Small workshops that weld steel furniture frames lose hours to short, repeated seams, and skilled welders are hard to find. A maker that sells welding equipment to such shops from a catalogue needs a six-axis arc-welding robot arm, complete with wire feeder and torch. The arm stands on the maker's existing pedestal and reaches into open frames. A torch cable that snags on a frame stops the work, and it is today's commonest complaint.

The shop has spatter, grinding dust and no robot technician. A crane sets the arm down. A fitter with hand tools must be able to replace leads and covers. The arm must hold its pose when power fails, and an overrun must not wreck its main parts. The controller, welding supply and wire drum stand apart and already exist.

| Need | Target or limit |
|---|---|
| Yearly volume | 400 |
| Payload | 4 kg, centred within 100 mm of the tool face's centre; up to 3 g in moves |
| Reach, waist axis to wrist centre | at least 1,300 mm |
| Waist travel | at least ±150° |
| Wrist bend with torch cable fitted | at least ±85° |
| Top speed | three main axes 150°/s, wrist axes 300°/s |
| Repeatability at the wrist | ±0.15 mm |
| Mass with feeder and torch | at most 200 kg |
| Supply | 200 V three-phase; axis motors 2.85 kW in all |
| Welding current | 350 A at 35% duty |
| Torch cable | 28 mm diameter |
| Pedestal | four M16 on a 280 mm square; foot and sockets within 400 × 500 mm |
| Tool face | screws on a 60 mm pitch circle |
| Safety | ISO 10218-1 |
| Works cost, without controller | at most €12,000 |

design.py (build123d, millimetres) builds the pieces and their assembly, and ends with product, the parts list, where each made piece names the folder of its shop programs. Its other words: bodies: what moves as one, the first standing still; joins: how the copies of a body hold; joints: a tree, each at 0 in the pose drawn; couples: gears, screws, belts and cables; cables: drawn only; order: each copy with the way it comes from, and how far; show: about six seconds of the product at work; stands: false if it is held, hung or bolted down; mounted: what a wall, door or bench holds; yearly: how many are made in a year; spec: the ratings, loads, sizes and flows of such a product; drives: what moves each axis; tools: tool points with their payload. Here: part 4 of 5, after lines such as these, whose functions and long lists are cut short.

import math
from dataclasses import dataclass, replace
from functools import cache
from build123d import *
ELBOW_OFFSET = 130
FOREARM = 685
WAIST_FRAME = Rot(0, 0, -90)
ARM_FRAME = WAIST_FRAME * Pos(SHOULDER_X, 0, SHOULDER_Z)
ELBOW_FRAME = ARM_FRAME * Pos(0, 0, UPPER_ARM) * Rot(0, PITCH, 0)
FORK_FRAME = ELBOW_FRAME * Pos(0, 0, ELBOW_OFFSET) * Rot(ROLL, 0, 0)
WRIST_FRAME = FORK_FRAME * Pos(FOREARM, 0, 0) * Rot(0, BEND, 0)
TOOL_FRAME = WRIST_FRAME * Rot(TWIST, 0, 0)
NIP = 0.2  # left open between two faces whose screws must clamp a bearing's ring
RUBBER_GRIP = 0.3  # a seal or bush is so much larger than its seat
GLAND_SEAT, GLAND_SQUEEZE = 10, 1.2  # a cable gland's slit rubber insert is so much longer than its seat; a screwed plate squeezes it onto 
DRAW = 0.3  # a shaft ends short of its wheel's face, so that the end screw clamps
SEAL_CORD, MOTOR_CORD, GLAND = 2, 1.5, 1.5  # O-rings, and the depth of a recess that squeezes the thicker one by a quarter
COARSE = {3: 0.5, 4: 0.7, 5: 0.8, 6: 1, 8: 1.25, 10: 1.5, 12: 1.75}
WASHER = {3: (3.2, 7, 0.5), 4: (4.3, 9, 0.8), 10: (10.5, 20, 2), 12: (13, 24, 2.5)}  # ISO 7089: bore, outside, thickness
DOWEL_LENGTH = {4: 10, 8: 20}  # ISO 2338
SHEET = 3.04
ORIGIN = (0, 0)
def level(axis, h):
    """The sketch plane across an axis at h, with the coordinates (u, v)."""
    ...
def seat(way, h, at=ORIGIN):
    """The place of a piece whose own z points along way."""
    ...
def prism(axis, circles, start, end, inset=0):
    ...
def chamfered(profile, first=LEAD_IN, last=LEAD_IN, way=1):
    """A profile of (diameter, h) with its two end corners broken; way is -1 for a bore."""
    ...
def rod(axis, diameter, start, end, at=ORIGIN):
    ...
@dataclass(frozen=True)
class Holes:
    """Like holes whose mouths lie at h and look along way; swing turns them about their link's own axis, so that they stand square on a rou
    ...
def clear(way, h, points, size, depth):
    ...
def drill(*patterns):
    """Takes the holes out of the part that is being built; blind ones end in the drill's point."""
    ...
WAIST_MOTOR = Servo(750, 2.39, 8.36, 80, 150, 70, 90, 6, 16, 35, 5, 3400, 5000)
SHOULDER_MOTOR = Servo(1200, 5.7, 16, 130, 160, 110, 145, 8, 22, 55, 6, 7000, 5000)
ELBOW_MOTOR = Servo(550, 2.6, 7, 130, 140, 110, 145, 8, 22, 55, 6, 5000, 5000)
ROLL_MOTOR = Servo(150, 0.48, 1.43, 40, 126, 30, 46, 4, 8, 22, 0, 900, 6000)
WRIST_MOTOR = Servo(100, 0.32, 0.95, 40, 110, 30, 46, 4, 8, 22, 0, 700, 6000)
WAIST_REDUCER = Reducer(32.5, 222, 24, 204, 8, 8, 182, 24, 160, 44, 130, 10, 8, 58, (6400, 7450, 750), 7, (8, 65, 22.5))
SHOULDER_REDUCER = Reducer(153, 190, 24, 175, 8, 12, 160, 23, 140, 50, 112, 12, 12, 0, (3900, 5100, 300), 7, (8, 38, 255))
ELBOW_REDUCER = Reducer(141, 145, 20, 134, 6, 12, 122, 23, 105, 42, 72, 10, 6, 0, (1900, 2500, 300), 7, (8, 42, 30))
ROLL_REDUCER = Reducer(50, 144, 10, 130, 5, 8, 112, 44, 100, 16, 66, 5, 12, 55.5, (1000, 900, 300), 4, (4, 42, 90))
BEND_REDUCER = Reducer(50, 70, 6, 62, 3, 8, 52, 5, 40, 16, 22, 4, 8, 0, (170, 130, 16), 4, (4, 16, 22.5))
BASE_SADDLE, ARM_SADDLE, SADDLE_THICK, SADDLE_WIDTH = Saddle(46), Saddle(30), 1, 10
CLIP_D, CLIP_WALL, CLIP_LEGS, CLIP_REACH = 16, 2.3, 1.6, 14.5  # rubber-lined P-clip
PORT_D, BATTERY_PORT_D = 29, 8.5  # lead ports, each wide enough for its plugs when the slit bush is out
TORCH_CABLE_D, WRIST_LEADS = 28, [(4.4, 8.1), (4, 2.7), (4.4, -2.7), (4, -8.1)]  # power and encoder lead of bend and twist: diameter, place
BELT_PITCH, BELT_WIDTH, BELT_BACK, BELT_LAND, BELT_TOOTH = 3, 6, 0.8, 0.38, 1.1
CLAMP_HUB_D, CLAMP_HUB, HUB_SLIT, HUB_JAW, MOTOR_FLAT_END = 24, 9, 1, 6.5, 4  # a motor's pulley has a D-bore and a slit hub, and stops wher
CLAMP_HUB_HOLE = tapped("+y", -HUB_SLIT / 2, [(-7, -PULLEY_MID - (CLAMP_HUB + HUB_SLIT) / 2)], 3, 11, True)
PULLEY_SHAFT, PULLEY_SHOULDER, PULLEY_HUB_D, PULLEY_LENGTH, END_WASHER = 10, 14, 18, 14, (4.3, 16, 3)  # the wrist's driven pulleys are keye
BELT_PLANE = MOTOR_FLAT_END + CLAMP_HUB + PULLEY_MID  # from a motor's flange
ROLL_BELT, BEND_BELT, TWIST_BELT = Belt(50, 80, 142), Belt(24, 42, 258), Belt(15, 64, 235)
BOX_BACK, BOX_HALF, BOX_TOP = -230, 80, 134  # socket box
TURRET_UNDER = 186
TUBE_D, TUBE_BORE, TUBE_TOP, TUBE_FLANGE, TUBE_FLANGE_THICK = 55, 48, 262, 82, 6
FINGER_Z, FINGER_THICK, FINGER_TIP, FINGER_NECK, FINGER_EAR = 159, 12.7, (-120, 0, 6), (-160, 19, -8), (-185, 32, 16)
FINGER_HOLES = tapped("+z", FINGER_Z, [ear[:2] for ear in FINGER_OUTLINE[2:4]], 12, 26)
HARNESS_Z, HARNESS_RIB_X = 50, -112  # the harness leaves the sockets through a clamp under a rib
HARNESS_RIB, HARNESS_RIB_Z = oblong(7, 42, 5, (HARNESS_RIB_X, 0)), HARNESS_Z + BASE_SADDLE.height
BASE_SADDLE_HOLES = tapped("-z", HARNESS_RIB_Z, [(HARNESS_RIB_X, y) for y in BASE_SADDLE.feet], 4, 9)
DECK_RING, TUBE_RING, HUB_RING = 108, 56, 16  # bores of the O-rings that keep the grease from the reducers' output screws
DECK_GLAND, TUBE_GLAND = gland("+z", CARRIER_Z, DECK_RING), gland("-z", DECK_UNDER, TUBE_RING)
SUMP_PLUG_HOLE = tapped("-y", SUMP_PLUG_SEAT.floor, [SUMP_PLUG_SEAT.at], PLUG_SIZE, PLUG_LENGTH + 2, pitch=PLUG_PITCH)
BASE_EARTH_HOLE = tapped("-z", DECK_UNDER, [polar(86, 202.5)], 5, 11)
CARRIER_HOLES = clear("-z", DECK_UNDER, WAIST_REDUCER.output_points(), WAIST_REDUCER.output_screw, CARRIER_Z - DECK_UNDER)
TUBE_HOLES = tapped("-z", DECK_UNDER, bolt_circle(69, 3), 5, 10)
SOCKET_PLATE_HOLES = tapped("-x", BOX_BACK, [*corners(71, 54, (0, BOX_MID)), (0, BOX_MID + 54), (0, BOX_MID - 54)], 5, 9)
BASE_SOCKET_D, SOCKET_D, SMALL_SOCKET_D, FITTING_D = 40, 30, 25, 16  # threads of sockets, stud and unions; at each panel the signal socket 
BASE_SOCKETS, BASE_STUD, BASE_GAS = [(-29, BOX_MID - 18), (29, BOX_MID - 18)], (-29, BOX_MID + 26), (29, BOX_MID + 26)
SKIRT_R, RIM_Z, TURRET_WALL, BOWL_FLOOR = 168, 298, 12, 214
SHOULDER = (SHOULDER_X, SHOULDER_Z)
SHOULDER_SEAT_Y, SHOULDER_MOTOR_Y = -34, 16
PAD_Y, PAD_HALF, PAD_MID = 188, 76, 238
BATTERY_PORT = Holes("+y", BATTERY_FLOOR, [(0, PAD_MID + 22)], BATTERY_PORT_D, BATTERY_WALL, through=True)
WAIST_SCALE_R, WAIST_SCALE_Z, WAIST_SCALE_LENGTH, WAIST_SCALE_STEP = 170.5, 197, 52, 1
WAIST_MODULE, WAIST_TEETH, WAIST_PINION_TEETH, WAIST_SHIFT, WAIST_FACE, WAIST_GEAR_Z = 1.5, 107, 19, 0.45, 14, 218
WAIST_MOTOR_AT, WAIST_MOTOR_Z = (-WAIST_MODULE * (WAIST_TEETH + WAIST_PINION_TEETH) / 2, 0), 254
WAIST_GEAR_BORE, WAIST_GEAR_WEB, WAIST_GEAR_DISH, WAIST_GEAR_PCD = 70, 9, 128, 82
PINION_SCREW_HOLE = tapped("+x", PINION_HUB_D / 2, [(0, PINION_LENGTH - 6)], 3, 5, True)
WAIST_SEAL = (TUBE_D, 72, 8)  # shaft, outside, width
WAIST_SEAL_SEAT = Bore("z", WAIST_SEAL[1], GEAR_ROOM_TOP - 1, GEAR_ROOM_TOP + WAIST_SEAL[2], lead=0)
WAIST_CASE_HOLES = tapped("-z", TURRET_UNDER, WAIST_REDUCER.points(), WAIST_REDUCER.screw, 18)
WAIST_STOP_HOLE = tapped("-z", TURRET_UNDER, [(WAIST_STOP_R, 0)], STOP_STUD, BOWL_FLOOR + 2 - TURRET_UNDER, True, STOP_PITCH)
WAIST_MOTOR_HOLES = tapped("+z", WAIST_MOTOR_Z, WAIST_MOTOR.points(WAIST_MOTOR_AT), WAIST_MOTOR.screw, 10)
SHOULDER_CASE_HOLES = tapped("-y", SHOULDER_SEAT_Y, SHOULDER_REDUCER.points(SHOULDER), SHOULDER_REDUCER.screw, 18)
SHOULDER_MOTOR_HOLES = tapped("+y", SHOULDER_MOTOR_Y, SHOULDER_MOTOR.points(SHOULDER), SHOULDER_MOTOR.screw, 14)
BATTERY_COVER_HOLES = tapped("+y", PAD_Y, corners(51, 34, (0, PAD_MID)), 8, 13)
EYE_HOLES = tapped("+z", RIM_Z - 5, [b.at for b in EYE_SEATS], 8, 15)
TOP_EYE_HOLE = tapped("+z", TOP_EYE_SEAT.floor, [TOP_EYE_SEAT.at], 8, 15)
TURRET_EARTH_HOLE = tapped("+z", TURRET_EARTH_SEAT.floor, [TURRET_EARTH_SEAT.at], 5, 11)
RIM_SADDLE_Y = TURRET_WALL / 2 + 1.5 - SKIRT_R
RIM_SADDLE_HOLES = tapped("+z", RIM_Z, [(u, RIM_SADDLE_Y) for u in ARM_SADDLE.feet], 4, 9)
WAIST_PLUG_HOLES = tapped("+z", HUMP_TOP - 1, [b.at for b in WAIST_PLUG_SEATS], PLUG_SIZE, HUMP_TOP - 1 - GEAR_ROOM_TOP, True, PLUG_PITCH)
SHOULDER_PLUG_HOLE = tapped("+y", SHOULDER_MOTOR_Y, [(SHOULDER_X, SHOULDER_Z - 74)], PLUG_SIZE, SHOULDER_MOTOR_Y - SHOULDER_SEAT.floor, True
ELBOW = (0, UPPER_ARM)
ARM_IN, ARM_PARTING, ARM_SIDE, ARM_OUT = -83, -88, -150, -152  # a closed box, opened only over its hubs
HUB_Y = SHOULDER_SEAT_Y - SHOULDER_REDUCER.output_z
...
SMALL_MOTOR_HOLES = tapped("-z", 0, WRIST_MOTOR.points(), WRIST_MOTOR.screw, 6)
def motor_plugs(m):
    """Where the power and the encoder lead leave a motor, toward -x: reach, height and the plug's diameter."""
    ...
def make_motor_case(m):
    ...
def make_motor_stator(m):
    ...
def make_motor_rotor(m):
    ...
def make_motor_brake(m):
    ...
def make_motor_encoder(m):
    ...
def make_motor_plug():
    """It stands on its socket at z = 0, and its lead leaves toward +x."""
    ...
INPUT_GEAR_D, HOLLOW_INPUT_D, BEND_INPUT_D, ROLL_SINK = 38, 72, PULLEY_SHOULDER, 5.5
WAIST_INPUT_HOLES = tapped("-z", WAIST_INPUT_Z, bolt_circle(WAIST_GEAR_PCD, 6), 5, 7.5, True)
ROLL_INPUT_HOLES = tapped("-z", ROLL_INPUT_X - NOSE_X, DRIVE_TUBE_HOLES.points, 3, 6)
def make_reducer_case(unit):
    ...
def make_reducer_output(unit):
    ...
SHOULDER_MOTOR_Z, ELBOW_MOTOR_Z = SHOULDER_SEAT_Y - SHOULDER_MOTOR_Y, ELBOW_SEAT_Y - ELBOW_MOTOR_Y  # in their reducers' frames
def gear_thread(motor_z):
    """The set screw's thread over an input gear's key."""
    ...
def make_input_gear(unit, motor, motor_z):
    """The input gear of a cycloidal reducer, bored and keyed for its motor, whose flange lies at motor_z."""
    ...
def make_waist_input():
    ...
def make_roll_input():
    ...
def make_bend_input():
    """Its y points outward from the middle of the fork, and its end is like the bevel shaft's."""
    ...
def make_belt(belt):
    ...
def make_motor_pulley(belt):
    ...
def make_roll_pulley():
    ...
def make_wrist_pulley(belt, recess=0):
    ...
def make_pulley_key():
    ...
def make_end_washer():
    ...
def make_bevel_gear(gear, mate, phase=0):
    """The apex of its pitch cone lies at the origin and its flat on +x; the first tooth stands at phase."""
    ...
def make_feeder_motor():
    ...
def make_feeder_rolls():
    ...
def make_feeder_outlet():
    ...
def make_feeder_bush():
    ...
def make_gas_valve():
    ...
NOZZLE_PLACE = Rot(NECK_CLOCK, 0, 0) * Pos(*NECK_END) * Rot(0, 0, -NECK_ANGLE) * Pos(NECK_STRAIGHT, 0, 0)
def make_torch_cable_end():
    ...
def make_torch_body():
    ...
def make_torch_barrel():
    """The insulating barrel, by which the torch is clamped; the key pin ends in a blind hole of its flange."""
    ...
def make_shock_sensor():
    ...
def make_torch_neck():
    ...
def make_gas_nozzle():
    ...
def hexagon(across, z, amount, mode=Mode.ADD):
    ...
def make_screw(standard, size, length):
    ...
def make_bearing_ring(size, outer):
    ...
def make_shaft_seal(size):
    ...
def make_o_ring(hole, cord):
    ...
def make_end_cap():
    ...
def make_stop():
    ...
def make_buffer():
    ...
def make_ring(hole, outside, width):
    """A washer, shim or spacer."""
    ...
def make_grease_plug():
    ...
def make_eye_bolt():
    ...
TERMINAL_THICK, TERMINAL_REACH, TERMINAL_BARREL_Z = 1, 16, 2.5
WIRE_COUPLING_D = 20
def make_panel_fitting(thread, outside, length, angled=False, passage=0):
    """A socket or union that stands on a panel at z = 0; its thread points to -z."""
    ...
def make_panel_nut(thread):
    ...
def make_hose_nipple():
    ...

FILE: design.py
def make_grommet():
    with BuildPart() as grommet:
        add(sleeve("z", [(HARNESS_HOLE + 3, -2), (HARNESS_HOLE + 3, 0), (HARNESS_HOLE, 0), (HARNESS_HOLE, SHEET), (HARNESS_HOLE + 8, SHEET), (HARNESS_HOLE + 6, SHEET + 3)], HARNESS_HOLE - 6))
    return grommet.part


def make_lead_bush(port):
    with BuildPart() as bush:
        add(sleeve("z", chamfered([(port + RUBBER_GRIP, -7), (port + RUBBER_GRIP, 0), (port + 4, 0), (port + 4, 2)]), port - 4))
    return bush.part


def make_gland_insert(gland_seat, holes):
    """It stands on the seat's floor, at its free length."""
    return blank([(*ORIGIN, (gland_seat.d + RUBBER_GRIP) / 2)], holes, -GLAND_SEAT - GLAND_SQUEEZE)

def make_root_bush():
    with BuildPart() as bush:
        add(blank([(*ORIGIN, (LINER_BORE + ROOT_BUSH_GRIP) / 2)], LEAD_RING_HOLES + cut_holes([ORIGIN], DIVIDER_D - ROOT_BUSH_GRIP), ROOT_BUSH_LENGTH))
        chamfer(bush.faces().sort_by(Axis.Z)[0].outer_wire().edges(), 1)
    return bush.part


def make_earth_terminal():
    with BuildPart() as terminal:
        add(prism("z", [(*ORIGIN, 5), (9, 0, 2.5)], 0, TERMINAL_THICK))
        add(rod("x", 4.5, 8, TERMINAL_REACH, (0, TERMINAL_BARREL_Z)))
        Hole(5.3 / 2, TERMINAL_THICK)
    return terminal.part


def make_harness_sleeve():
    with BuildPart() as guide:
        add(sleeve("z", [(TUBE_BORE - 0.2, -60), (TUBE_BORE - 0.2, 0), (TUBE_D, 0), (TUBE_D, 2)], TUBE_BORE - 2))
    return guide.part


def make_harness_clamp(s):
    """A saddle that stands on z = 0; the harness runs along y."""
    with BuildPart() as saddle:
        with BuildSketch(Plane.XZ):
            Rectangle(2 * s.feet[1] + SADDLE_WIDTH, SADDLE_THICK, align=(Align.CENTER, Align.MIN))
            for radius, mode in ((s.radius + SADDLE_THICK, Mode.ADD), (s.radius, Mode.SUBTRACT)):
                SlotCenterToCenter(2 * s.height, 2 * radius, 90, mode=mode)
            split(bisect_by=Plane.XZ, keep=Keep.BOTTOM)
        extrude(amount=SADDLE_WIDTH / 2, both=True)
        drill(clear("+z", SADDLE_THICK, [(u, 0) for u in s.feet], 4, SADDLE_THICK))
    return saddle.part


def make_clamp_cushion(s):
    with BuildPart() as cushion:
        with BuildSketch(Plane.XZ):
            SlotCenterToCenter(2 * s.height, 2 * s.radius + RUBBER_GRIP, 90)
            split(bisect_by=Plane.XZ, keep=Keep.BOTTOM)
            with Locations((0, s.height)):
                Circle(s.bundle / 2, mode=Mode.SUBTRACT)
        extrude(amount=SADDLE_WIDTH / 2, both=True)
    return cushion.part


def make_cable_clip():
    """Its screw hole lies at the origin, and the cable runs along y through its loop on +x."""
    outside = CLIP_D + 2 * CLIP_WALL
    with BuildPart() as clip:
        add(prism("z", [(*ORIGIN, 4.9), (CLIP_REACH - 5, 0, 4.9)], 0, CLIP_LEGS))
        add(rod("y", outside, -5, 5, (CLIP_REACH, outside / 2 + 0.2)))
        add(rod("y", CLIP_D, -5, 5, (CLIP_REACH, outside / 2 + 0.2)), mode=Mode.SUBTRACT)
        drill(clear("+z", CLIP_LEGS, [ORIGIN], 4, CLIP_LEGS))
    return clip.part


def make_wire_coupling():
    with BuildPart() as coupling:
        add(sleeve("x", chamfered([(14, 0), (14, 18), (WIRE_COUPLING_D, 18), (WIRE_COUPLING_D, 46), (11, 46), (11, 60)]), 3))
    return coupling.part


def make_standoff():
    with BuildPart() as standoff:
        hexagon(5.5, 0, STANDOFF)
        add(rod("z", 3, -6, 0))
        add(rod("z", 3, STANDOFF - 5, STANDOFF), mode=Mode.SUBTRACT)
    return standoff.part


def make_dowel(size):
    with BuildPart() as dowel:
        add(sleeve("z", chamfered([(size, 0), (size, DOWEL_LENGTH[size])], size / 10, size / 10)))
    return dowel.part


# ---------------------------------------------------------------- where the drives sit
FLIP = Rot(180, 0, 0)


def belt_frame(side, motor_at):
    """In a beam: x from the wrist toward the motor, z outward."""
    return FORK_FRAME * Plane((FOREARM, side * (BEAM_PAD + BELT_PLANE), 0), x_dir=(motor_at[0] - FOREARM, 0, motor_at[1]), z_dir=(0, side, 0)).location


def rotor_place(frame, belt):
    return frame * Pos(belt.centres, 0, -BELT_PLANE) * FLIP


def shaft_place(frame):
    """In a beam: y outward from the middle of the fork, x toward the motor."""
    return frame * Rot(90, 0, 0) * Pos(0, -BEAM_PAD - BELT_PLANE, 0)


WAIST_UNIT = WAIST_FRAME * seat("-z", TURRET_UNDER)
WAIST_ROTOR = WAIST_FRAME * seat("+z", WAIST_MOTOR_Z, WAIST_MOTOR_AT)
WAIST_SERVO = WAIST_ROTOR * Rot(0, 0, 180)
WAIST_GEAR = WAIST_FRAME * Pos(0, 0, WAIST_GEAR_Z)
WAIST_PINION = WAIST_FRAME * Pos(*WAIST_MOTOR_AT, WAIST_GEAR_Z - 0.5)
SHOULDER_UNIT = WAIST_FRAME * seat("-y", SHOULDER_SEAT_Y, SHOULDER)
SHOULDER_SERVO = WAIST_FRAME * seat("+y", SHOULDER_MOTOR_Y, SHOULDER)
ELBOW_UNIT = ELBOW_FRAME * seat("-y", ELBOW_SEAT_Y)
ELBOW_OUTPUT = ARM_FRAME * seat("-y", ELBOW_SEAT_Y, ELBOW)
ELBOW_ROTOR = ELBOW_FRAME * seat("+y", ELBOW_MOTOR_Y)
ELBOW_SERVO = ELBOW_ROTOR * Rot(0, 0, 180)
ROLL_UNIT = ELBOW_FRAME * seat("+x", NOSE_X, ROLL_AXIS)
ROLL_OUTPUT = FORK_FRAME * seat("+x", NOSE_X)
ROLL_TUBE = ELBOW_FRAME * Pos(0, 0, ELBOW_OFFSET)
ROLL_DRIVE = ELBOW_FRAME * seat("-x", ROLL_BELT_X, ROLL_AXIS)
ROLL_SERVO = ELBOW_FRAME * seat("+x", ROLL_MOTOR_X, ROLL_MOTOR_AT) * Rot(0, 0, 90)
BEND_UNIT = seat("+y", -BEAM_PAD - BEND_REDUCER.thick)
BEND_DRIVE, TWIST_DRIVE = belt_frame(-1, BEND_MOTOR_AT), belt_frame(1, TWIST_MOTOR_AT)
WRIST_SERVOS = [FORK_FRAME * seat("+y", -BEAM_PAD, BEND_MOTOR_AT) * Rot(0, 0, -90), FORK_FRAME * seat("-y", BEAM_PAD, TWIST_MOTOR_AT) * Rot(0, 0, 90)]  # sockets toward the hatch
MOTOR_PLUGS = [FORK_FRAME * seat("-z", MOTOR_Z - reach, (x, side * (z - BEAM_PAD))) * Rot(0, 0, 90 - 90 * side) for (x, _), side in ((BEND_MOTOR_AT, 1), (TWIST_MOTOR_AT, -1)) for reach, z, _ in motor_plugs(WRIST_MOTOR)]
MOTOR_PLATES = [ELBOW_FRAME * seat("-x", ROLL_MOTOR_X, ROLL_MOTOR_AT), FORK_FRAME * seat("-y", -BEAM_PAD, BEND_MOTOR_AT), FORK_FRAME * seat("+y", BEAM_PAD, TWIST_MOTOR_AT)]
MOTOR_PULLEYS = [frame * Pos(belt.centres, 0, 0) for frame, belt in ((ROLL_DRIVE, ROLL_BELT), (BEND_DRIVE, BEND_BELT), (TWIST_DRIVE, TWIST_BELT))]
SIDE_SHAFT = WRIST_FRAME * Pos(0, *SIDE_SHAFT_AT)
BEND_INPUT, BEVEL_SHAFT = shaft_place(BEND_DRIVE), shaft_place(TWIST_DRIVE)
PULLEY_KEYS = [ROLL_TUBE * seat("+y", ROLL_KEYWAY[2], (ROLL_KEY_X, 0))] + [shaft * seat("+x", WRIST_KEYWAY[2], (PULLEY_KEY_Y, 0)) for shaft in (BEND_INPUT, BEVEL_SHAFT)]
BEVEL_WHEEL_PLACE, BEVEL_PINION_PLACE = WRIST_FRAME * seat("+x", 0, SIDE_SHAFT_AT), BEVEL_SHAFT * seat("+y", SIDE_SHAFT_AT[0])
BEVEL_PHASE = BEVEL_PINION_PLACE.x_axis.direction.get_signed_angle(WRIST_FRAME.x_axis.direction, WRIST_FRAME.y_axis.direction) + 180 / BEVEL_PINION.teeth
ARM_COVER_PLACES = [ARM_FRAME * level("y", ARM_OUT).location * turn for turn in (Pos(), Pos(0, 0, SHEET) * Rot(0, 180, 0))]
CHAMBER_LID_PLACE = ELBOW_FRAME * Pos(CHAMBER_AT[0], 0, CHAMBER_AT[1])
BOARD_PLACE = WAIST_FRAME * seat("-y", PAD_Y - STANDOFF, (0, PAD_MID))
SOCKET_PLACES = [(WAIST_FRAME * seat("-x", BOX_BACK - SHEET, at), SHEET) for at in BASE_SOCKETS] + [(CHAMBER_LID_PLACE * seat("-y", LID_OUT, at), LID_WALL) for at in LID_SOCKETS]
UNION_PLACES = [(WAIST_FRAME * seat("-x", BOX_BACK - SHEET, BASE_GAS), SHEET), (CHAMBER_LID_PLACE * seat("-y", LID_OUT, LID_GAS), LID_WALL)]
STUD_PLACE = WAIST_FRAME * seat("-x", BOX_BACK - SHEET, BASE_STUD)
SOCKET_LENGTH, UNION_LENGTH = 24, 20
EYES = [WAIST_FRAME * place for place in (*EYE_HOLES.places(), TOP_EYE_HOLE.places()[0] * Rot(0, 0, 110))]
EARTH_TERMINALS = [frame * holes.places()[0] * Rot(0, 0, angle) for frame, holes, angle in ((WAIST_FRAME, BASE_EARTH_HOLE, 100), (ARM_FRAME, ARM_EARTH_HOLE, -90), (WAIST_FRAME, TURRET_EARTH_HOLE, 105))]
BASE_SADDLE_PLACE = WAIST_FRAME * seat("-z", HARNESS_RIB_Z, (HARNESS_RIB_X, 0)) * Rot(0, 0, 90)
SADDLES = [WAIST_FRAME * Pos(0, RIM_SADDLE_Y, RIM_Z)] + [ARM_FRAME * seat("-y", ARM_SADDLE_Y, (0, z)) for z in ARM_SADDLE_Z]
PLUGS = [(WAIST_FRAME, WAIST_PLUG_HOLES), (ARM_FRAME, HUB_PLUG_HOLES), (WAIST_FRAME, SHOULDER_PLUG_HOLE), (ELBOW_FRAME, ELBOW_PLUG_HOLE),
         (WRIST_FRAME, WRIST_PLUG_HOLE), (WRIST_FRAME, BEVEL_OUTLET_HOLE), (WRIST_FRAME, SPUR_PLUG_HOLES), (WAIST_FRAME, SUMP_PLUG_HOLE)]
OUTPUT_PINS = [(WAIST_UNIT, WAIST_REDUCER.output_pin), (SHOULDER_UNIT, SHOULDER_REDUCER.output_pin), (ELBOW_OUTPUT, ELBOW_REDUCER.output_pin)]
DOWELS = [(ROLL_OUTPUT, ROLL_REDUCER.output_pin), (WRIST_FRAME * BEND_UNIT, BEND_REDUCER.output_pin), (TOOL_FRAME, HOLDER_DOWELS), (TOOL_FRAME, CLAMP_DOWELS), (TOOL_FRAME, TORCH_KEY)]
WIRE_COUPLING = WAIST_FRAME * Pos(-640, -230, WIRE_COUPLING_D / 2) * Rot(0, 0, 75)  # lies on the floor, where the drum's conduit plugs in


def parted(holes, index):
    """A pattern without one of its holes, and that hole alone."""
    return replace(holes, points=holes.points[:index] + holes.points[index + 1:]), replace(holes, points=[holes.points[index]])


(LID_SCREW_HOLES, LID_CLIP_HOLE), (CASE_SCREW_HOLES, CASE_CLIP_HOLE) = parted(CHAMBER_HOLES, 2), parted(CASE_HOLES, 3)  # one screw of each also holds a cable clip
LID_CLIP, CASE_CLIP = ELBOW_FRAME * LID_CLIP_HOLE.places(LID_HOLES.depth)[0] * Rot(0, 0, 120), ELBOW_FRAME * CASE_CLIP_HOLE.places(SHEET)[0] * Rot(0, 0, 90)


# ---------------------------------------------------------------- screws
@dataclass(frozen=True)
class Screws:
    """A set of like screws: the body that they belong to, the tapped holes in a frame, and how far above these the heads bear."""
    body: str
    frame: Location
    holes: Holes
    grip: float
    length: int
    standard: str = "ISO4762"

    def places(self):
        return [self.frame * place for place in self.holes.places(self.grip)]


# Cap screws are class 12.9, and all screws and the roll pulley's nut are set with thread locker. Covers, trunnion and wrist head go on liquid gasket
SCREWS = {
    "Waist output screw": Screws("base", WAIST_UNIT, WAIST_REDUCER.output_holes, CARRIER_HOLES.depth, 40),
    "Cable tube screw": Screws("base", WAIST_FRAME, TUBE_HOLES, TUBE_FLANGE_THICK, 14),
    "Base earth screw": Screws("base", WAIST_FRAME, BASE_EARTH_HOLE, TERMINAL_THICK, 10),
    "Arm earth screw": Screws("upper arm", ARM_FRAME, ARM_EARTH_HOLE, TERMINAL_THICK, 10),
    "Turret earth screw": Screws("turret", WAIST_FRAME, TURRET_EARTH_HOLE, TERMINAL_THICK, 10),
    "Socket plate screw": Screws("base", WAIST_FRAME, SOCKET_PLATE_HOLES, SHEET, 10),
    "Base clamp screw": Screws("base", WAIST_FRAME, BASE_SADDLE_HOLES, SADDLE_THICK, 8),
    "Stop finger screw": Screws("base", WAIST_FRAME, FINGER_HOLES, FINGER_THICK, 35),
    "Waist case screw": Screws("turret", WAIST_FRAME, WAIST_CASE_HOLES, WAIST_REDUCER.thick, 40),
    "Waist gear screw": Screws("waist gear", WAIST_UNIT, WAIST_INPUT_HOLES, WAIST_GEAR_WEB, 16),
    "Waist pinion screw": Screws("waist rotor", WAIST_PINION, PINION_SCREW_HOLE, 1, 4, "ISO4026"),
    "Waist motor screw": Screws("turret", WAIST_FRAME, WAIST_MOTOR_HOLES, WAIST_MOTOR.thick, 16),
    "Battery cover bolt": Screws("turret", WAIST_FRAME, BATTERY_COVER_HOLES, BATTERY_COVER_THICK, 16, "ISO4017"),
    "Board screw": Screws("turret", WAIST_FRAME, STANDOFF_HOLES, STANDOFF + BOARD_THICK, 6),
    "Rim clamp screw": Screws("turret", WAIST_FRAME, RIM_SADDLE_HOLES, SADDLE_THICK, 8),
    "Arm clamp screw": Screws("upper arm", ARM_FRAME, ARM_SADDLE_HOLES, SADDLE_THICK, 8),
    "Shoulder case screw": Screws("turret", WAIST_FRAME, SHOULDER_CASE_HOLES, SHOULDER_REDUCER.thick, 40),
    "Shoulder gear screw": Screws("shoulder rotor", SHOULDER_UNIT, gear_thread(SHOULDER_MOTOR_Z), 0, 6, "ISO4026"),
    "Elbow gear screw": Screws("elbow rotor", ELBOW_UNIT, gear_thread(ELBOW_MOTOR_Z), 0, 6, "ISO4026"),
    "Shoulder motor screw": Screws("turret", WAIST_FRAME, SHOULDER_MOTOR_HOLES, SHOULDER_MOTOR.thick, 25),
    "Shoulder output screw": Screws("upper arm", SHOULDER_UNIT, SHOULDER_REDUCER.output_holes, HUB_Y - HUB_BACK + WASHER[12][2], 40),
    "Elbow output screw": Screws("upper arm", ELBOW_OUTPUT, ELBOW_REDUCER.output_holes, HUB_Y - HUB_BACK + WASHER[10][2], 35),
    "Arm cover screw": Screws("upper arm", ARM_FRAME, ARM_COVER_HOLES, SHEET, 10, "ISO7380"),
    "Elbow case screw": Screws("elbow", ELBOW_FRAME, ELBOW_CASE_HOLES, ELBOW_REDUCER.thick, 35),
    "Elbow motor screw": Screws("elbow", ELBOW_FRAME, ELBOW_MOTOR_HOLES, ELBOW_MOTOR.thick, 30),
    "Roll case screw": Screws("elbow", ELBOW_FRAME, ROLL_CASE_HOLES, ROLL_REDUCER.thick - ROLL_SINK, 16),
    "Drive tube screw": Screws("roll tube", ROLL_UNIT, ROLL_INPUT_HOLES, DRIVE_TUBE_HOLES.depth, 10),
    "Roll motor pulley screw": Screws("roll rotor", MOTOR_PULLEYS[0], CLAMP_HUB_HOLE, HUB_JAW, 12),
    "Roll motor screw": Screws("elbow", ROLL_SERVO, SMALL_MOTOR_HOLES, SHEET, 8, "ISO7380"),
    "Roll plate screw": Screws("elbow", ELBOW_FRAME, ROLL_PLATE_HOLES, SHEET, 10),
    "Motor cover screw": Screws("elbow", ELBOW_FRAME, HOOD_HOLES, HOOD_CLEARANCE.depth, 20),
    "Gear case screw": Screws("elbow", ELBOW_FRAME, CASE_SCREW_HOLES, SHEET, 10, "ISO7380"),
    "Case clip screw": Screws("elbow", ELBOW_FRAME, CASE_CLIP_HOLE, SHEET + CLIP_LEGS, 12),
    "Roll gland screw": Screws("elbow", ELBOW_FRAME, ROLL_GLAND_HOLES, ROLL_GLAND_CLEARANCE.depth + SHEET, 25),
    "Port gland screw": Screws("elbow", ELBOW_FRAME, PORT_PLATE_HOLES, SHEET, 10, "ISO7380"),
    "Chamber lid screw": Screws("elbow", ELBOW_FRAME, LID_SCREW_HOLES, LID_HOLES.depth, 14),
    "Lid clip screw": Screws("elbow", ELBOW_FRAME, LID_CLIP_HOLE, LID_HOLES.depth + CLIP_LEGS, 16),
    "Bracket screw": Screws("elbow", ELBOW_FRAME, BRACKET_HOLES, SHELF, 16),
    "Feeder screw": Screws("elbow", ELBOW_FRAME, FEEDER_HOLES, BUSH_COLLAR + SHELF + INSULATOR, 25),
    "Fork screw": Screws("fork", FORK_FRAME, replace(ROOT_HOLES, way="+x", d=ROLL_REDUCER.output_screw), ROOT_HOLES.depth, 30),
    "Bend case screw": Screws("fork", FORK_FRAME, BEND_CASE_HOLES, BEND_REDUCER.thick, 12),
    "Bend motor screw": Screws("fork", WRIST_SERVOS[0], SMALL_MOTOR_HOLES, SHEET, 8, "ISO7380"),
    "Twist motor screw": Screws("fork", WRIST_SERVOS[1], SMALL_MOTOR_HOLES, SHEET, 8, "ISO7380"),
    "Bend plate screw": Screws("fork", FORK_FRAME, BEND_PLATE_HOLES, SHEET, 10),
    "Twist plate screw": Screws("fork", FORK_FRAME, TWIST_PLATE_HOLES, SHEET, 10),
    "Bend motor pulley screw": Screws("bend rotor", MOTOR_PULLEYS[1], CLAMP_HUB_HOLE, HUB_JAW, 12),
    "Twist motor pulley screw": Screws("twist rotor", MOTOR_PULLEYS[2], CLAMP_HUB_HOLE, HUB_JAW, 12),
    "Bend pulley screw": Screws("bend input", BEND_INPUT, PULLEY_END_HOLE, DRAW + END_WASHER[2], 12, "ISO10642"),
    "Twist pulley screw": Screws("bevel shaft", BEVEL_SHAFT, PULLEY_END_HOLE, DRAW + END_WASHER[2], 12, "ISO10642"),
    "Right cover screw": Screws("fork", FORK_FRAME, BEAM_HOLES["-"], COVER_RIM, 12),
    "Left cover screw": Screws("fork", FORK_FRAME, BEAM_HOLES["+"], COVER_RIM, 12),
    "Hatch screw": Screws("fork", FORK_FRAME, HATCH_HOLES, SHEET, 10, "ISO7380"),
    "Beam screw": Screws("fork", FORK_FRAME, GUIDE_HOLES, 0, 8, "ISO7380"),
    "Bend output screw": Screws("wrist", WRIST_FRAME * BEND_UNIT, BEND_REDUCER.output_holes, BEND_OUTPUT_HOLES.depth, 35),
    "Trunnion screw": Screws("wrist", WRIST_FRAME, TRUNNION_HOLES, TRUNNION_CLEARANCE.depth, 25),
    "Bevel wheel screw": Screws("side shaft", SIDE_SHAFT, SIDE_SHAFT_HOLE, DRAW + WASHER[BEVEL_WHEEL.screw][2], 10),
    "Bevel pinion screw": Screws("bevel shaft", BEVEL_SHAFT, BEVEL_SHAFT_HOLE, DRAW + WASHER[BEVEL_PINION.screw][2], 8),
    "Cartridge screw": Screws("wrist", WRIST_FRAME, CARTRIDGE_HOLES, 0, 16, "ISO4026"),
    "Wrist head screw": Screws("wrist", WRIST_FRAME, HEAD_HOLES, HEAD_CLEARANCE.depth + NIP, 20),
    "Tool flange screw": Screws("flange", TOOL_FRAME, TWIST_GEAR_HOLES, FLANGE_CLEARANCE.depth + NIP, 20),
    "Torch hub screw": Screws("flange", TOOL_FRAME, TOOL_HOLES, HOLDER_CLEARANCE.depth, 30),
    "Torch stay screw": Screws("flange", TOOL_FRAME, replace(HOLDER_HOLES, points=STAY_HOLES.points), STAY_THICK, 20, "ISO10642"),
    "Torch clamp screw": Screws("flange", TOOL_FRAME, CLAMP_HOLES, CLAMP_CLEARANCE.depth + CLAMP_SLIT / 2, 25),
}


def screws(name):
    s = SCREWS[name]
    return [place * make_screw(s.standard, s.holes.d, s.length) for place in s.places()]


WASHERS = {"Shoulder washer": "Shoulder output screw", "Elbow washer": "Elbow output screw", "Bevel wheel washer": "Bevel wheel screw", "Bevel pinion washer": "Bevel pinion screw"}  # hardened, 300 HV


def washers(name):
    s = SCREWS[WASHERS[name]]
    return [place * Pos(0, 0, -WASHER[s.holes.d][2]) * make_ring(*WASHER[s.holes.d]) for place in s.places()]


def dowels(patterns, size):
    return [frame * place * make_dowel(size) for frame, holes in patterns for place in holes.places(-DOWEL_LENGTH[size] / 2)]


def spread(places, piece):
    return [place * piece for place in places]


def in_holes(patterns, piece):
    return spread([frame * place for frame, holes in patterns for place in holes.places()], piece)


def behind(place, wall):
    return place * Pos(0, 0, -wall) * FLIP


def in_gland(recess):
    return seat("+" + recess.axis, (recess.mouth + recess.floor) / 2, recess.at)


def o_ring_bore(spigot, cord):
    return round(spigot - 1.55 * cord, 1)


if __name__ == "__main__":
    assembly = Compound(children=[
        WAIST_FRAME * make_base(),  # Base-1
        WAIST_FRAME * make_cable_tube(),  # Cable tube-1
        WAIST_FRAME * Pos(0, 0, FINGER_Z) * make_stop_finger(),  # Stop finger-1
        WAIST_FRAME * seat("+x", BOX_BACK - SHEET) * make_socket_plate(),  # Socket plate-1
        SOCKET_PLACES[0][0] * make_panel_fitting(BASE_SOCKET_D, 36, SOCKET_LENGTH),  # Harness socket-1
        SOCKET_PLACES[1][0] * make_panel_fitting(SOCKET_D, 26, SOCKET_LENGTH),  # Signal socket-1
        SOCKET_PLACES[2][0] * make_panel_fitting(SOCKET_D, 26, SOCKET_LENGTH, angled=True),  # Angled socket-1
        SOCKET_PLACES[3][0] * make_panel_fitting(SMALL_SOCKET_D, 21, SOCKET_LENGTH, angled=True),  # Angled signal socket-1
        behind(*SOCKET_PLACES[0]) * make_panel_nut(BASE_SOCKET_D),  # Base socket nut-1
        *spread([behind(*pair) for pair in SOCKET_PLACES[1:3]], make_panel_nut(SOCKET_D)),  # Socket nut
        behind(*SOCKET_PLACES[3]) * make_panel_nut(SMALL_SOCKET_D),  # Small socket nut-1

        UNION_PLACES[0][0] * make_panel_fitting(FITTING_D, 11, UNION_LENGTH, passage=5),  # Gas union-1
        UNION_PLACES[1][0] * make_panel_fitting(FITTING_D, 11, UNION_LENGTH, angled=True, passage=5),  # Angled union-1
        STUD_PLACE * make_panel_fitting(FITTING_D, 18, SOCKET_LENGTH),  # Welding socket-1
        *spread([behind(*pair) for pair in [*UNION_PLACES, (STUD_PLACE, SHEET)]], make_panel_nut(FITTING_D)),  # Union nut
        WAIST_FRAME * make_turret(),  # Turret-1
        WAIST_FRAME * Pos(0, 0, WAIST_SCALE_Z) * make_waist_scale(),  # Waist scale-1
        WAIST_UNIT * make_reducer_case(WAIST_REDUCER),  # Waist reducer case-1
        WAIST_UNIT * make_reducer_output(WAIST_REDUCER),  # Waist reducer output-1
        WAIST_UNIT * make_waist_input(),  # Waist reducer input-1
        WAIST_GEAR * make_waist_gear(),  # Waist gear-1
        WAIST_PINION * make_waist_pinion(),  # Waist pinion-1
        WAIST_FRAME * seat("-z", WAIST_SEAL_SEAT.floor) * make_shaft_seal(WAIST_SEAL),  # Waist seal-1
        WAIST_SERVO * make_motor_case(WAIST_MOTOR),  # Waist motor case-1
        WAIST_SERVO * make_motor_stator(WAIST_MOTOR),  # Waist motor stator-1
        WAIST_SERVO * make_motor_brake(WAIST_MOTOR),  # Waist motor brake-1
        WAIST_SERVO * make_motor_encoder(WAIST_MOTOR),  # Waist motor encoder-1
        WAIST_ROTOR * make_motor_rotor(WAIST_MOTOR),  # Waist motor rotor-1
        WAIST_FRAME * make_battery_cover(),  # Battery cover-1
        *in_holes([(WAIST_FRAME, STANDOFF_HOLES)], make_standoff()),  # Standoff
        BOARD_PLACE * make_battery_board(),  # Battery board-1
        WAIST_FRAME * BATTERY_PORT.places()[0] * make_lead_bush(BATTERY_PORT_D),  # Battery bush-1
        *spread(EYES, make_eye_bolt()),  # Lifting eye
        SHOULDER_UNIT * make_reducer_case(SHOULDER_REDUCER),  # Shoulder reducer case-1
        SHOULDER_UNIT * make_reducer_output(SHOULDER_REDUCER),  # Shoulder reducer output-1
        SHOULDER_UNIT * make_input_gear(SHOULDER_REDUCER, SHOULDER_MOTOR, SHOULDER_MOTOR_Z),  # Shoulder reducer input-1
        SHOULDER_SERVO * make_motor_case(SHOULDER_MOTOR),  # Shoulder motor case-1
        SHOULDER_SERVO * make_motor_stator(SHOULDER_MOTOR),  # Shoulder motor stator-1
        SHOULDER_SERVO * make_motor_brake(SHOULDER_MOTOR),  # Shoulder motor brake-1
        SHOULDER_SERVO * make_motor_encoder(SHOULDER_MOTOR),  # Shoulder motor encoder-1
        SHOULDER_SERVO * make_motor_rotor(SHOULDER_MOTOR),  # Shoulder motor rotor-1
        ARM_FRAME * make_upper_arm(),  # Upper arm-1
        *spread(ARM_COVER_PLACES, make_shoulder_cover()),  # Shoulder cover
        *spread(ARM_COVER_PLACES, make_elbow_cover()),  # Elbow cover
        *spread([ARM_FRAME * seat("-y", ARM_OUT, at) for at in (ORIGIN, ELBOW)], make_grommet()),  # Grommet
        ELBOW_FRAME * make_elbow_housing(),  # Elbow housing-1
        ELBOW_FRAME * seat("-x", ROLL_SCALE_X, ROLL_AXIS) * Rot(0, 0, -90) * make_roll_scale(),  # Roll scale-1
        ELBOW_UNIT * make_reducer_case(ELBOW_REDUCER),  # Elbow reducer case-1
        ELBOW_OUTPUT * make_reducer_output(ELBOW_REDUCER),  # Elbow reducer output-1
        ELBOW_UNIT * make_input_gear(ELBOW_REDUCER, ELBOW_MOTOR, ELBOW_MOTOR_Z),  # Elbow reducer input-1
        ELBOW_SERVO * make_motor_case(ELBOW_MOTOR),  # Elbow motor case-1
        ELBOW_SERVO * make_motor_stator(ELBOW_MOTOR),  # Elbow motor stator-1
        ELBOW_SERVO * make_motor_brake(ELBOW_MOTOR),  # Elbow motor brake-1
        ELBOW_SERVO * make_motor_encoder(ELBOW_MOTOR),  # Elbow motor encoder-1
        ELBOW_ROTOR * make_motor_rotor(ELBOW_MOTOR),  # Elbow motor rotor-1
        WAIST_UNIT * Pos(0, 0, -8) * make_o_ring(o_ring_bore(WAIST_REDUCER.spigot, SEAL_CORD), SEAL_CORD),  # Waist reducer O-ring-1
        SHOULDER_UNIT * Pos(0, 0, -8) * make_o_ring(o_ring_bore(SHOULDER_REDUCER.spigot, SEAL_CORD), SEAL_CORD),  # Shoulder reducer O-ring-1
        ELBOW_UNIT * Pos(0, 0, -8) * make_o_ring(o_ring_bore(ELBOW_REDUCER.spigot, SEAL_CORD), SEAL_CORD),  # Elbow reducer O-ring-1
        WAIST_SERVO * Pos(0, 0, -MOTOR_PILOT / 2) * make_o_ring(o_ring_bore(WAIST_MOTOR.spigot, MOTOR_CORD), MOTOR_CORD),  # Small motor O-ring-1
        *spread([place * Pos(0, 0, -MOTOR_PILOT / 2) for place in (SHOULDER_SERVO, ELBOW_SERVO)], make_o_ring(o_ring_bore(ELBOW_MOTOR.spigot, MOTOR_CORD), MOTOR_CORD)),  # Large motor O-ring
        WAIST_FRAME * in_gland(DECK_GLAND) * make_o_ring(DECK_RING, SEAL_CORD),  # Deck O-ring-1
        WAIST_FRAME * in_gland(TUBE_GLAND) * make_o_ring(TUBE_RING, SEAL_CORD),  # Cable tube O-ring-1
        *spread([ARM_FRAME * in_gland(recess) for recess in HUB_GLANDS], make_o_ring(HUB_RING, SEAL_CORD)),  # Hub O-ring
        *spread(EARTH_TERMINALS, make_earth_terminal()),  # Earth terminal
        ELBOW_FRAME * seat("+x", LEAD_SEAT.floor, OUTLET_AT) * make_gland_insert(LEAD_SEAT, MOTOR_LEAD_HOLES + WRIST_LEAD_HOLES + FEEDER_LEAD_HOLES),  # Lead bush-1
        ELBOW_FRAME * seat("+x", OUTLET_X - SHEET) * make_port_gland_plate(),  # Port gland plate-1
        ROLL_TUBE * make_roll_gland_ring(),  # Roll gland ring-1
        ROLL_TUBE * seat("+x", ROLL_GLAND_SEAT.floor) * make_gland_insert(ROLL_GLAND_SEAT, LEAD_RING_HOLES + cut_holes([ORIGIN], TORCH_CABLE_D)),  # Roll gland bush-1
        ROLL_TUBE * seat("+x", ROLL_GLAND_BACK - SHEET) * make_roll_gland_plate(),  # Roll gland plate-1
        FORK_FRAME * seat("+x", DIVIDER_HEAD - ROOT_BUSH_LENGTH) * make_root_bush(),  # Root bush-1
        *spread(SADDLES, make_harness_clamp(ARM_SADDLE)),  # Harness clamp
        *spread(SADDLES, make_clamp_cushion(ARM_SADDLE)),  # Harness cushion
        BASE_SADDLE_PLACE * make_harness_clamp(BASE_SADDLE),  # Base clamp-1
        BASE_SADDLE_PLACE * make_clamp_cushion(BASE_SADDLE),  # Base cushion-1
        *spread([LID_CLIP, CASE_CLIP], make_cable_clip()),  # Cable clip
        WIRE_COUPLING * make_wire_coupling(),  # Wire coupling-1
        WAIST_FRAME * Pos(0, 0, TUBE_TOP) * make_harness_sleeve(),  # Harness sleeve-1
        WAIST_FRAME * WAIST_STOP_HOLE.places()[0] * make_stop(),  # Stop-1
        *in_holes([(ARM_FRAME, BUFFER_HOLES)], make_buffer()),  # Buffer
        *dowels(OUTPUT_PINS, 8),  # Output pin
        *dowels(DOWELS, 4),  # Dowel
        *in_holes(PLUGS, make_grease_plug()),  # Grease plug
        CHAMBER_LID_PLACE * make_chamber_lid(),  # Chamber lid-1
        ELBOW_FRAME * GAS_HOLE.places()[0] * make_hose_nipple(),  # Gas nipple-1
        ELBOW_FRAME * seat("+x", CASE_BACK - SHEET) * make_gear_case_cover(),  # Gear case cover-1
        ELBOW_FRAME * make_roll_motor_cover(),  # Roll motor cover-1
        ROLL_UNIT * make_reducer_case(ROLL_REDUCER),  # Roll reducer case-1
        ROLL_OUTPUT * make_reducer_output(ROLL_REDUCER),  # Roll reducer output-1
        ROLL_UNIT * make_roll_input(),  # Roll reducer input-1
        ROLL_TUBE * make_roll_drive_tube(),  # Roll drive tube-1
        ROLL_TUBE * seat("+x", CASE_FLOOR) * make_bearing_ring(ROLL_BEARING, True),  # Roll bearing outer ring-1
        ROLL_TUBE * seat("+x", CASE_FLOOR) * make_bearing_ring(ROLL_BEARING, False),  # Roll bearing inner ring-1
        ROLL_SERVO * make_motor_case(ROLL_MOTOR),  # Roll motor case-1
        ROLL_SERVO * make_motor_stator(ROLL_MOTOR),  # Roll motor stator-1
        ROLL_SERVO * make_motor_brake(ROLL_MOTOR),  # Roll motor brake-1
        ROLL_SERVO * make_motor_encoder(ROLL_MOTOR),  # Roll motor encoder-1
        rotor_place(ROLL_DRIVE, ROLL_BELT) * make_motor_rotor(ROLL_MOTOR),  # Roll motor rotor-1
        *spread(MOTOR_PLATES, make_motor_plate()),  # Motor plate
        MOTOR_PULLEYS[0] * make_motor_pulley(ROLL_BELT),  # Roll motor pulley-1
        ROLL_DRIVE * make_roll_pulley(),  # Roll pulley-1
        ROLL_TUBE * make_roll_pulley_nut(),  # Roll pulley nut-1
        ROLL_DRIVE * make_belt(ROLL_BELT),  # Roll belt-1
        MOTOR_PULLEYS[1] * make_motor_pulley(BEND_BELT),  # Bend motor pulley-1
        BEND_DRIVE * make_wrist_pulley(BEND_BELT),  # Bend pulley-1
        BEND_DRIVE * make_belt(BEND_BELT),  # Bend belt-1
        MOTOR_PULLEYS[2] * make_motor_pulley(TWIST_BELT),  # Twist motor pulley-1
        TWIST_DRIVE * make_wrist_pulley(TWIST_BELT, BEVEL_SHAFT_SHOULDER - PULLEY_Y),  # Twist pulley-1
        TWIST_DRIVE * make_belt(TWIST_BELT),  # Twist belt-1
        *spread(PULLEY_KEYS, make_pulley_key()),  # Pulley key
        *spread(SCREWS["Bend pulley screw"].places() + SCREWS["Twist pulley screw"].places(), make_end_washer()),  # End washer
        ELBOW_FRAME * make_feeder_bracket(),  # Feeder bracket-1
        ELBOW_FRAME * Pos(0, 0, SHELF_TOP) * make_feeder_insulator(),  # Feeder insulator-1
        *spread([ELBOW_FRAME * place for place in FEEDER_HOLES.places(SHELF + INSULATOR)], make_feeder_bush()),  # Feeder bush
        ELBOW_FRAME * make_feeder_motor(),  # Feeder motor-1
        ELBOW_FRAME * make_feeder_rolls(),  # Feeder rolls-1
        ELBOW_FRAME * make_feeder_outlet(),  # Feeder outlet-1
        ELBOW_FRAME * make_gas_valve(),  # Gas valve-1
        FORK_FRAME * make_fork(),  # Fork-1
        FORK_FRAME * make_cable_liner(),  # Cable liner-1
        FORK_FRAME * make_divider_tube(),  # Divider tube-1
        FORK_FRAME * make_left_beam_cover(),  # Left beam cover-1
        FORK_FRAME * make_right_beam_cover(),  # Right beam cover-1
        FORK_FRAME * Pos(0, 0, HATCH_Z - SHEET) * make_motor_hatch(),  # Motor hatch-1
        *spread(MOTOR_PLUGS, make_motor_plug()),  # Motor plug
        *spread(WRIST_SERVOS, make_motor_case(WRIST_MOTOR)),  # Wrist motor case
        *spread(WRIST_SERVOS, make_motor_stator(WRIST_MOTOR)),  # Wrist motor stator
        *spread(WRIST_SERVOS, make_motor_brake(WRIST_MOTOR)),  # Wrist motor brake
        *spread(WRIST_SERVOS, make_motor_encoder(WRIST_MOTOR)),  # Wrist motor encoder
        *spread([rotor_place(BEND_DRIVE, BEND_BELT), rotor_place(TWIST_DRIVE, TWIST_BELT)], make_motor_rotor(WRIST_MOTOR)),  # Wrist motor rotor
        FORK_FRAME * Pos(FOREARM, 0, 0) * BEND_UNIT * make_reducer_case(BEND_REDUCER),  # Bend reducer case-1
        WRIST_FRAME * BEND_UNIT * make_reducer_output(BEND_REDUCER),  # Bend reducer output-1
        BEND_INPUT * make_bend_input(),  # Bend reducer input-1
        WRIST_FRAME * seat("+y", TRUNNION_BEARING_SEAT.floor) * make_bearing_ring(TRUNNION_BEARING, True),  # Trunnion bearing outer ring-1
        WRIST_FRAME * seat("+y", TRUNNION_BEARING_SEAT.floor) * make_bearing_ring(TRUNNION_BEARING, False),  # Trunnion bearing inner ring-1
        WRIST_FRAME * make_wrist_yoke(),  # Wrist yoke-1
        WRIST_FRAME * make_wrist_head(),  # Wrist head-1
        WRIST_FRAME * make_trunnion(),  # Trunnion-1
        WRIST_FRAME * seat("+y", YOKE_HALF) * make_ring(*TRUNNION_WASHER),  # Trunnion washer-1
        WRIST_FRAME * seat("+y", BEVEL_ROOM.floor) * make_end_cap(),  # End cap-1
        WRIST_FRAME * seat("-y", SEAL_NOSE_END) * make_shaft_seal(BEVEL_SEAL),  # Bevel seal-1
        BEVEL_SHAFT * make_bevel_shaft(),  # Bevel shaft-1
        *spread([WRIST_FRAME * seat("+y", y) for y in BEVEL_BEARINGS], make_bearing_ring(BEARING_608, True)),  # Bevel bearing outer ring
        *spread([WRIST_FRAME * seat("+y", y) for y in BEVEL_BEARINGS], make_bearing_ring(BEARING_608, False)),  # Bevel bearing inner ring
        WRIST_FRAME * seat("+y", TRUNNION_SEATS[0].floor) * make_ring(*BEVEL_SPACER),  # Bevel spacer-1
        BEVEL_PINION_PLACE * Pos(0, 0, BEVEL_PINION.back) * make_ring(*PINION_SHIM),  # Pinion shim-1
        BEVEL_PINION_PLACE * make_bevel_gear(BEVEL_PINION, BEVEL_WHEEL, BEVEL_PHASE),  # Bevel pinion-1
        BEVEL_WHEEL_PLACE * make_bevel_gear(BEVEL_WHEEL, BEVEL_PINION),  # Bevel wheel-1
        BEVEL_WHEEL_PLACE * Pos(0, 0, BEVEL_WHEEL.back) * make_ring(*WHEEL_SHIM),  # Wheel shim-1
        SIDE_SHAFT * make_side_shaft(),  # Side shaft-1
        SIDE_SHAFT * make_side_shaft_cartridge(),  # Side shaft cartridge-1
        SIDE_SHAFT * seat("+x", CARTRIDGE_SEATS[0].floor) * make_ring(*SIDE_SPACER),  # Side spacer-1
        SIDE_SHAFT * seat("+x", SIDE_BEARINGS[1]) * make_bearing_ring(BEARING_698, True),  # Front side bearing outer ring-1
        SIDE_SHAFT * seat("+x", SIDE_BEARINGS[1]) * make_bearing_ring(BEARING_698, False),  # Front side bearing inner ring-1
        SIDE_SHAFT * seat("+x", SIDE_BEARINGS[0]) * make_bearing_ring(BEARING_698, True),  # Rear side bearing outer ring-1
        SIDE_SHAFT * seat("+x", SIDE_BEARINGS[0]) * make_bearing_ring(BEARING_698, False),  # Rear side bearing inner ring-1
        WRIST_FRAME * seat("+x", TWIST_BEARING_X) * make_bearing_ring(TWIST_BEARING, True),  # Twist bearing outer ring-1
        WRIST_FRAME * seat("+x", TWIST_BEARING_X) * make_bearing_ring(TWIST_BEARING, False),  # Twist bearing inner ring-1
        WRIST_FRAME * seat("-x", HEAD_FRONT) * make_shaft_seal(TWIST_SEAL),  # Flange seal-1
        WRIST_FRAME * seat("+x", GEAR_SEAL_SEAT.floor) * make_shaft_seal(GEAR_SEAL),  # Gear seal-1
        TOOL_FRAME * make_twist_gear(),  # Twist gear-1
        TOOL_FRAME * make_tool_flange(),  # Tool flange-1
        TOOL_FRAME * make_torch_hub(),  # Torch hub-1
        TOOL_FRAME * make_torch_stay(),  # Torch stay-1
        TOOL_FRAME * make_torch_clamp(),  # Torch clamp-1
        TOOL_FRAME * make_torch_cable_end(),  # Torch cable end-1
        TOOL_FRAME * make_torch_body(),  # Torch body-1
        TOOL_FRAME * make_torch_barrel(),  # Torch barrel-1
        TOOL_FRAME * make_shock_sensor(),  # Shock sensor-1
        TOOL_FRAME * make_torch_neck(),  # Torch neck-1
        *dowels([(TOOL_FRAME, TOOL_PIN)], 4),  # Tool pin
        TOOL_FRAME * NOZZLE_PLACE * make_gas_nozzle(),  # Gas nozzle-1
        *screws("Waist output screw"),  # Waist output screw
        *screws("Cable tube screw"),  # Cable tube screw
        *screws("Base earth screw"),  # Base earth screw
        *screws("Arm earth screw"),  # Arm earth screw
        *screws("Turret earth screw"),  # Turret earth screw
        *screws("Socket plate screw"),  # Socket plate screw
        *screws("Base clamp screw"),  # Base clamp screw
        *screws("Stop finger screw"),  # Stop finger screw
        *screws("Waist case screw"),  # Waist case screw
        *screws("Waist gear screw"),  # Waist gear screw
        *screws("Waist pinion screw"),  # Waist pinion screw
        *screws("Waist motor screw"),  # Waist motor screw
        *screws("Battery cover bolt"),  # Battery cover bolt
        *screws("Board screw"),  # Board screw
        *screws("Rim clamp screw"),  # Rim clamp screw
        *screws("Arm clamp screw"),  # Arm clamp screw
        *screws("Shoulder case screw"),  # Shoulder case screw
        *screws("Shoulder gear screw"),  # Shoulder gear screw
        *screws("Elbow gear screw"),  # Elbow gear screw
        *screws("Shoulder motor screw"),  # Shoulder motor screw
        *screws("Shoulder output screw"),  # Shoulder output screw
        *screws("Elbow output screw"),  # Elbow output screw
        *screws("Arm cover screw"),  # Arm cover screw
        *screws("Elbow case screw"),  # Elbow case screw
        *screws("Elbow motor screw"),  # Elbow motor screw
        *screws("Roll case screw"),  # Roll case screw
        *screws("Drive tube screw"),  # Drive tube screw
        *screws("Roll motor pulley screw"),  # Roll motor pulley screw
        *screws("Roll motor screw"),  # Roll motor screw
        *screws("Roll plate screw"),  # Roll plate screw
        *screws("Motor cover screw"),  # Motor cover screw
        *screws("Gear case screw"),  # Gear case screw
        *screws("Case clip screw"),  # Case clip screw
        *screws("Roll gland screw"),  # Roll gland screw
        *screws("Port gland screw"),  # Port gland screw
        *screws("Chamber lid screw"),  # Chamber lid screw
        *screws("Lid clip screw"),  # Lid clip screw
        *screws("Bracket screw"),  # Bracket screw
        *screws("Feeder screw"),  # Feeder screw
        *screws("Fork screw"),  # Fork screw
        *screws("Bend case screw"),  # Bend case screw
        *screws("Bend motor screw"),  # Bend motor screw
        *screws("Twist motor screw"),  # Twist motor screw
        *screws("Bend plate screw"),  # Bend plate screw
        *screws("Twist plate screw"),  # Twist plate screw
        *screws("Bend motor pulley screw"),  # Bend motor pulley screw
        *screws("Twist motor pulley screw"),  # Twist motor pulley screw
        *screws("Bend pulley screw"),  # Bend pulley screw
        *screws("Twist pulley screw"),  # Twist pulley screw
        *screws("Right cover screw"),  # Right cover screw
        *screws("Left cover screw"),  # Left cover screw
        *screws("Hatch screw"),  # Hatch screw
        *screws("Beam screw"),  # Beam screw
        *screws("Bend output screw"),  # Bend output screw
        *screws("Trunnion screw"),  # Trunnion screw
        *screws("Bevel wheel screw"),  # Bevel wheel screw
        *screws("Bevel pinion screw"),  # Bevel pinion screw
        *screws("Cartridge screw"),  # Cartridge screw
        *screws("Wrist head screw"),  # Wrist head screw
        *screws("Tool flange screw"),  # Tool flange screw
        *screws("Torch hub screw"),  # Torch hub screw
        *screws("Torch stay screw"),  # Torch stay screw
        *screws("Torch clamp screw"),  # Torch clamp screw
        *washers("Shoulder washer"),  # Shoulder washer
        *washers("Elbow washer"),  # Elbow washer
        *washers("Bevel wheel washer"),  # Bevel wheel washer
        *washers("Bevel pinion washer"),  # Bevel pinion washer
    ])


# ---------------------------------------------------------------- product
GREY, DARK, WRIST_PAINT, MOTOR_PAINT = "#aeb6c0 paint", "#3d444e paint", "#62565a paint", "#8b97a8 paint"
A356, BAR, COVER_SHEET, GEAR_STEEL = "aluminium A356", "aluminium 6061-T6", "aluminium 5052-H32", "case-hardening steel 16MnCr5"
MADE = {
    "Base": ("cast iron", DARK), "Cable tube": ("steel C45", "blackened steel"), "Socket plate": ("mild steel S235", "zinc steel"),
    "Turret": ("cast iron", GREY), "Waist gear": ("alloy steel 42CrMo4", "steel"), "Waist pinion": (GEAR_STEEL, "steel"), "Battery cover": (BAR, GREY), "Battery board": ("FR4", "green plastic"),
    "Upper arm": (A356, GREY), "Shoulder cover": (COVER_SHEET, GREY), "Elbow cover": (COVER_SHEET, GREY),
    "Elbow housing": (A356, GREY), "Chamber lid": (BAR, GREY), "Gear case cover": (COVER_SHEET, GREY), "Roll motor cover": (A356, GREY), "Roll drive tube": ("steel C45", "blackened steel"),
    "Motor plate": ("mild steel S235", "zinc steel"), "Feeder bracket": ("mild steel S235", GREY), "Feeder insulator": ("acetal (POM)", "black plastic"),
    "Fork": (A356, GREY), "Cable liner": ("acetal (POM)", "black plastic"), "Left beam cover": (A356, GREY), "Right beam cover": (A356, GREY), "Motor hatch": (COVER_SHEET, GREY),
    "Wrist yoke": (A356, WRIST_PAINT), "Wrist head": (BAR, WRIST_PAINT), "Trunnion": ("steel C45", "blackened steel"), "Bevel shaft": ("alloy steel 42CrMo4", "steel"),
    "Side shaft": (GEAR_STEEL, "steel"), "Side shaft cartridge": ("steel C45", "steel"), "Twist gear": ("alloy steel 42CrMo4", "steel"), "Tool flange": ("steel C45", "blackened steel"),
    "Torch hub": (BAR, "#9a8468 paint"), "Torch stay": (BAR, "#8d8288 paint"), "Torch clamp": (BAR, "#8d8288 paint"),
    "Stop finger": ("mild steel S235", "zinc steel"), "Roll pulley nut": ("steel C45", "blackened steel"), "Divider tube": ("acetal (POM)", "black plastic"), "Roll gland ring": (BAR, GREY),
    "Roll gland plate": (COVER_SHEET, GREY), "Port gland plate": (COVER_SHEET, GREY), "Waist scale": ("stainless steel 304", "stainless steel"), "Roll scale": ("stainless steel 304", "stainless steel"),
}


def bought(name, material, finish, grams, threads=(), **more):
    return {"bought": name, "material": material, "finish": finish, "grams": round(grams, 1), **({"threads": list(threads)} if threads else {}), **more}


def stud(size, length, pitch=0):
    return [{"male": True, "d": size, "pitch": pitch or COARSE[size], "from": [0, 0, 0], "to": [0, 0, -length]}]


def nut_thread(size, pitch, start, end):
    return [{"male": False, "d": size, "pitch": pitch, "from": [0, 0, start], "to": [0, 0, end]}]


MOTOR_PARTS = {"case": ("aluminium", MOTOR_PAINT, 0.24), "stator": ("copper", "copper", 0.38), "brake": ("steel", "black steel", 0.15), "encoder": ("aluminium", MOTOR_PAINT, 0.06), "rotor": ("steel", "bright steel", 0.17)}
REDUCER_PARTS = ("case", "output", "input")


def motor_pieces(name, m):
    sold = f"AC servo motor 200 V {m.watts} W, flange {m.flange}, {m.rated} N m, peak {m.peak} N m, top speed {m.top_rpm} rpm, with 24 V brake, absolute encoder and thermal protector"
    return {f"{name} motor {part}": bought(sold, material, finish, share * m.grams, SMALL_MOTOR_HOLES.threads() * (part == "case" and not m.key)) for part, (material, finish, share) in MOTOR_PARTS.items()}


def reducer_pieces(name, unit, kind, input_holes=None):
    threads = {"case": [], "output": unit.output_holes.threads(), "input": input_holes.threads() if input_holes else []}
    return {f"{name} reducer {part}": bought(f"{kind}, flange {unit.flange}, {unit.ratio} to 1", "alloy steel", "grey steel", grams, threads[part]) for part, grams in zip(REDUCER_PARTS, unit.grams)}

def bearing_pieces(name, sold, grams):
    return {f"{name} {ring} ring": bought(sold, "bearing steel", "ground steel", grams * share) for ring, share in (("outer", 0.6), ("inner", 0.4))}


def belt_pieces(name, belt, shaft=PULLEY_SHAFT):
    def pulley(teeth, hole, hub, hub_grams, threads=()):
        return bought(f"timing pulley HTD 3M, {teeth} teeth, {BELT_WIDTH} mm belt, bore {hole} {hub}", "aluminium 6061", "aluminium", hub_grams + 0.018 * (teeth ** 2 - hole ** 2), threads)
    return {f"{name} motor pulley": pulley(belt.motor_teeth, WRIST_MOTOR.shaft, "with a flat, clamp hub, two flanges", 9, CLAMP_HUB_HOLE.threads()),
            f"{name} pulley": pulley(belt.driven_teeth, shaft, "with keyway, one flange", shaft / 4),
            f"{name} belt": bought(f"timing belt round-tooth 3 mm, {BELT_WIDTH} wide, endless, {belt.teeth * BELT_PITCH} long, {belt.teeth} teeth", "rubber", "black rubber", 0.04 * belt.teeth, flexible=True)}


FEEDER, TORCH = "MAG feeder unit, motor 24 V 80 W, four rolls, with encoder and gas valve", "MAG robot torch 350 A, air-cooled, with shock sensor and swivelling cable end"
PIECES = {
    **{name: {"folder": name.lower().replace(" ", "_"), "material": material, "finish": finish} for name, (material, finish) in MADE.items()},
    **{name: {"bought": f"{s.standard} M{s.holes.d}x{s.length}", "finish": "zinc steel" if s.standard == "ISO4017" else "blackened steel"} for name, s in SCREWS.items()},
    **{name: {"bought": f"ISO7089 M{SCREWS[screw].holes.d}", "finish": "blackened steel"} for name, screw in WASHERS.items()},
    **motor_pieces("Waist", WAIST_MOTOR), **motor_pieces("Shoulder", SHOULDER_MOTOR), **motor_pieces("Elbow", ELBOW_MOTOR), **motor_pieces("Roll", ROLL_MOTOR), **motor_pieces("Wrist", WRIST_MOTOR),
    **reducer_pieces("Waist", WAIST_REDUCER, "cycloidal reducer, hollow, 490 N m", WAIST_INPUT_HOLES),
    **reducer_pieces("Shoulder", SHOULDER_REDUCER, "cycloidal reducer, 600 N m", gear_thread(SHOULDER_MOTOR_Z)),
    **reducer_pieces("Elbow", ELBOW_REDUCER, "cycloidal reducer, 167 N m", gear_thread(ELBOW_MOTOR_Z)),
    **reducer_pieces("Roll", ROLL_REDUCER, "strain wave reducer, large-bore unit 32, 43 N m", ROLL_INPUT_HOLES),
    **reducer_pieces("Bend", BEND_REDUCER, "strain wave reducer, flat unit 17, keyed input shaft, 16 N m", PULLEY_END_HOLE),
    **belt_pieces("Roll", ROLL_BELT, ROLL_BEARING[0]), **belt_pieces("Bend", BEND_BELT), **belt_pieces("Twist", TWIST_BELT),
    # A ball bearing with both rings pressed has C3 clearance
    **bearing_pieces("Roll bearing", "deep groove ball bearing 6812 C3, sealed, 60 x 78 x 10", 100),
    **bearing_pieces("Trunnion bearing", "deep groove ball bearing 6810, sealed, 50 x 65 x 7", 52),
    **bearing_pieces("Twist bearing", "crossed roller bearing 70 x 100 x 13, split outer ring, 27.7 kN", 350),
    **bearing_pieces("Bevel bearing", "deep groove ball bearing 608 C3, 8 x 22 x 7", 12),
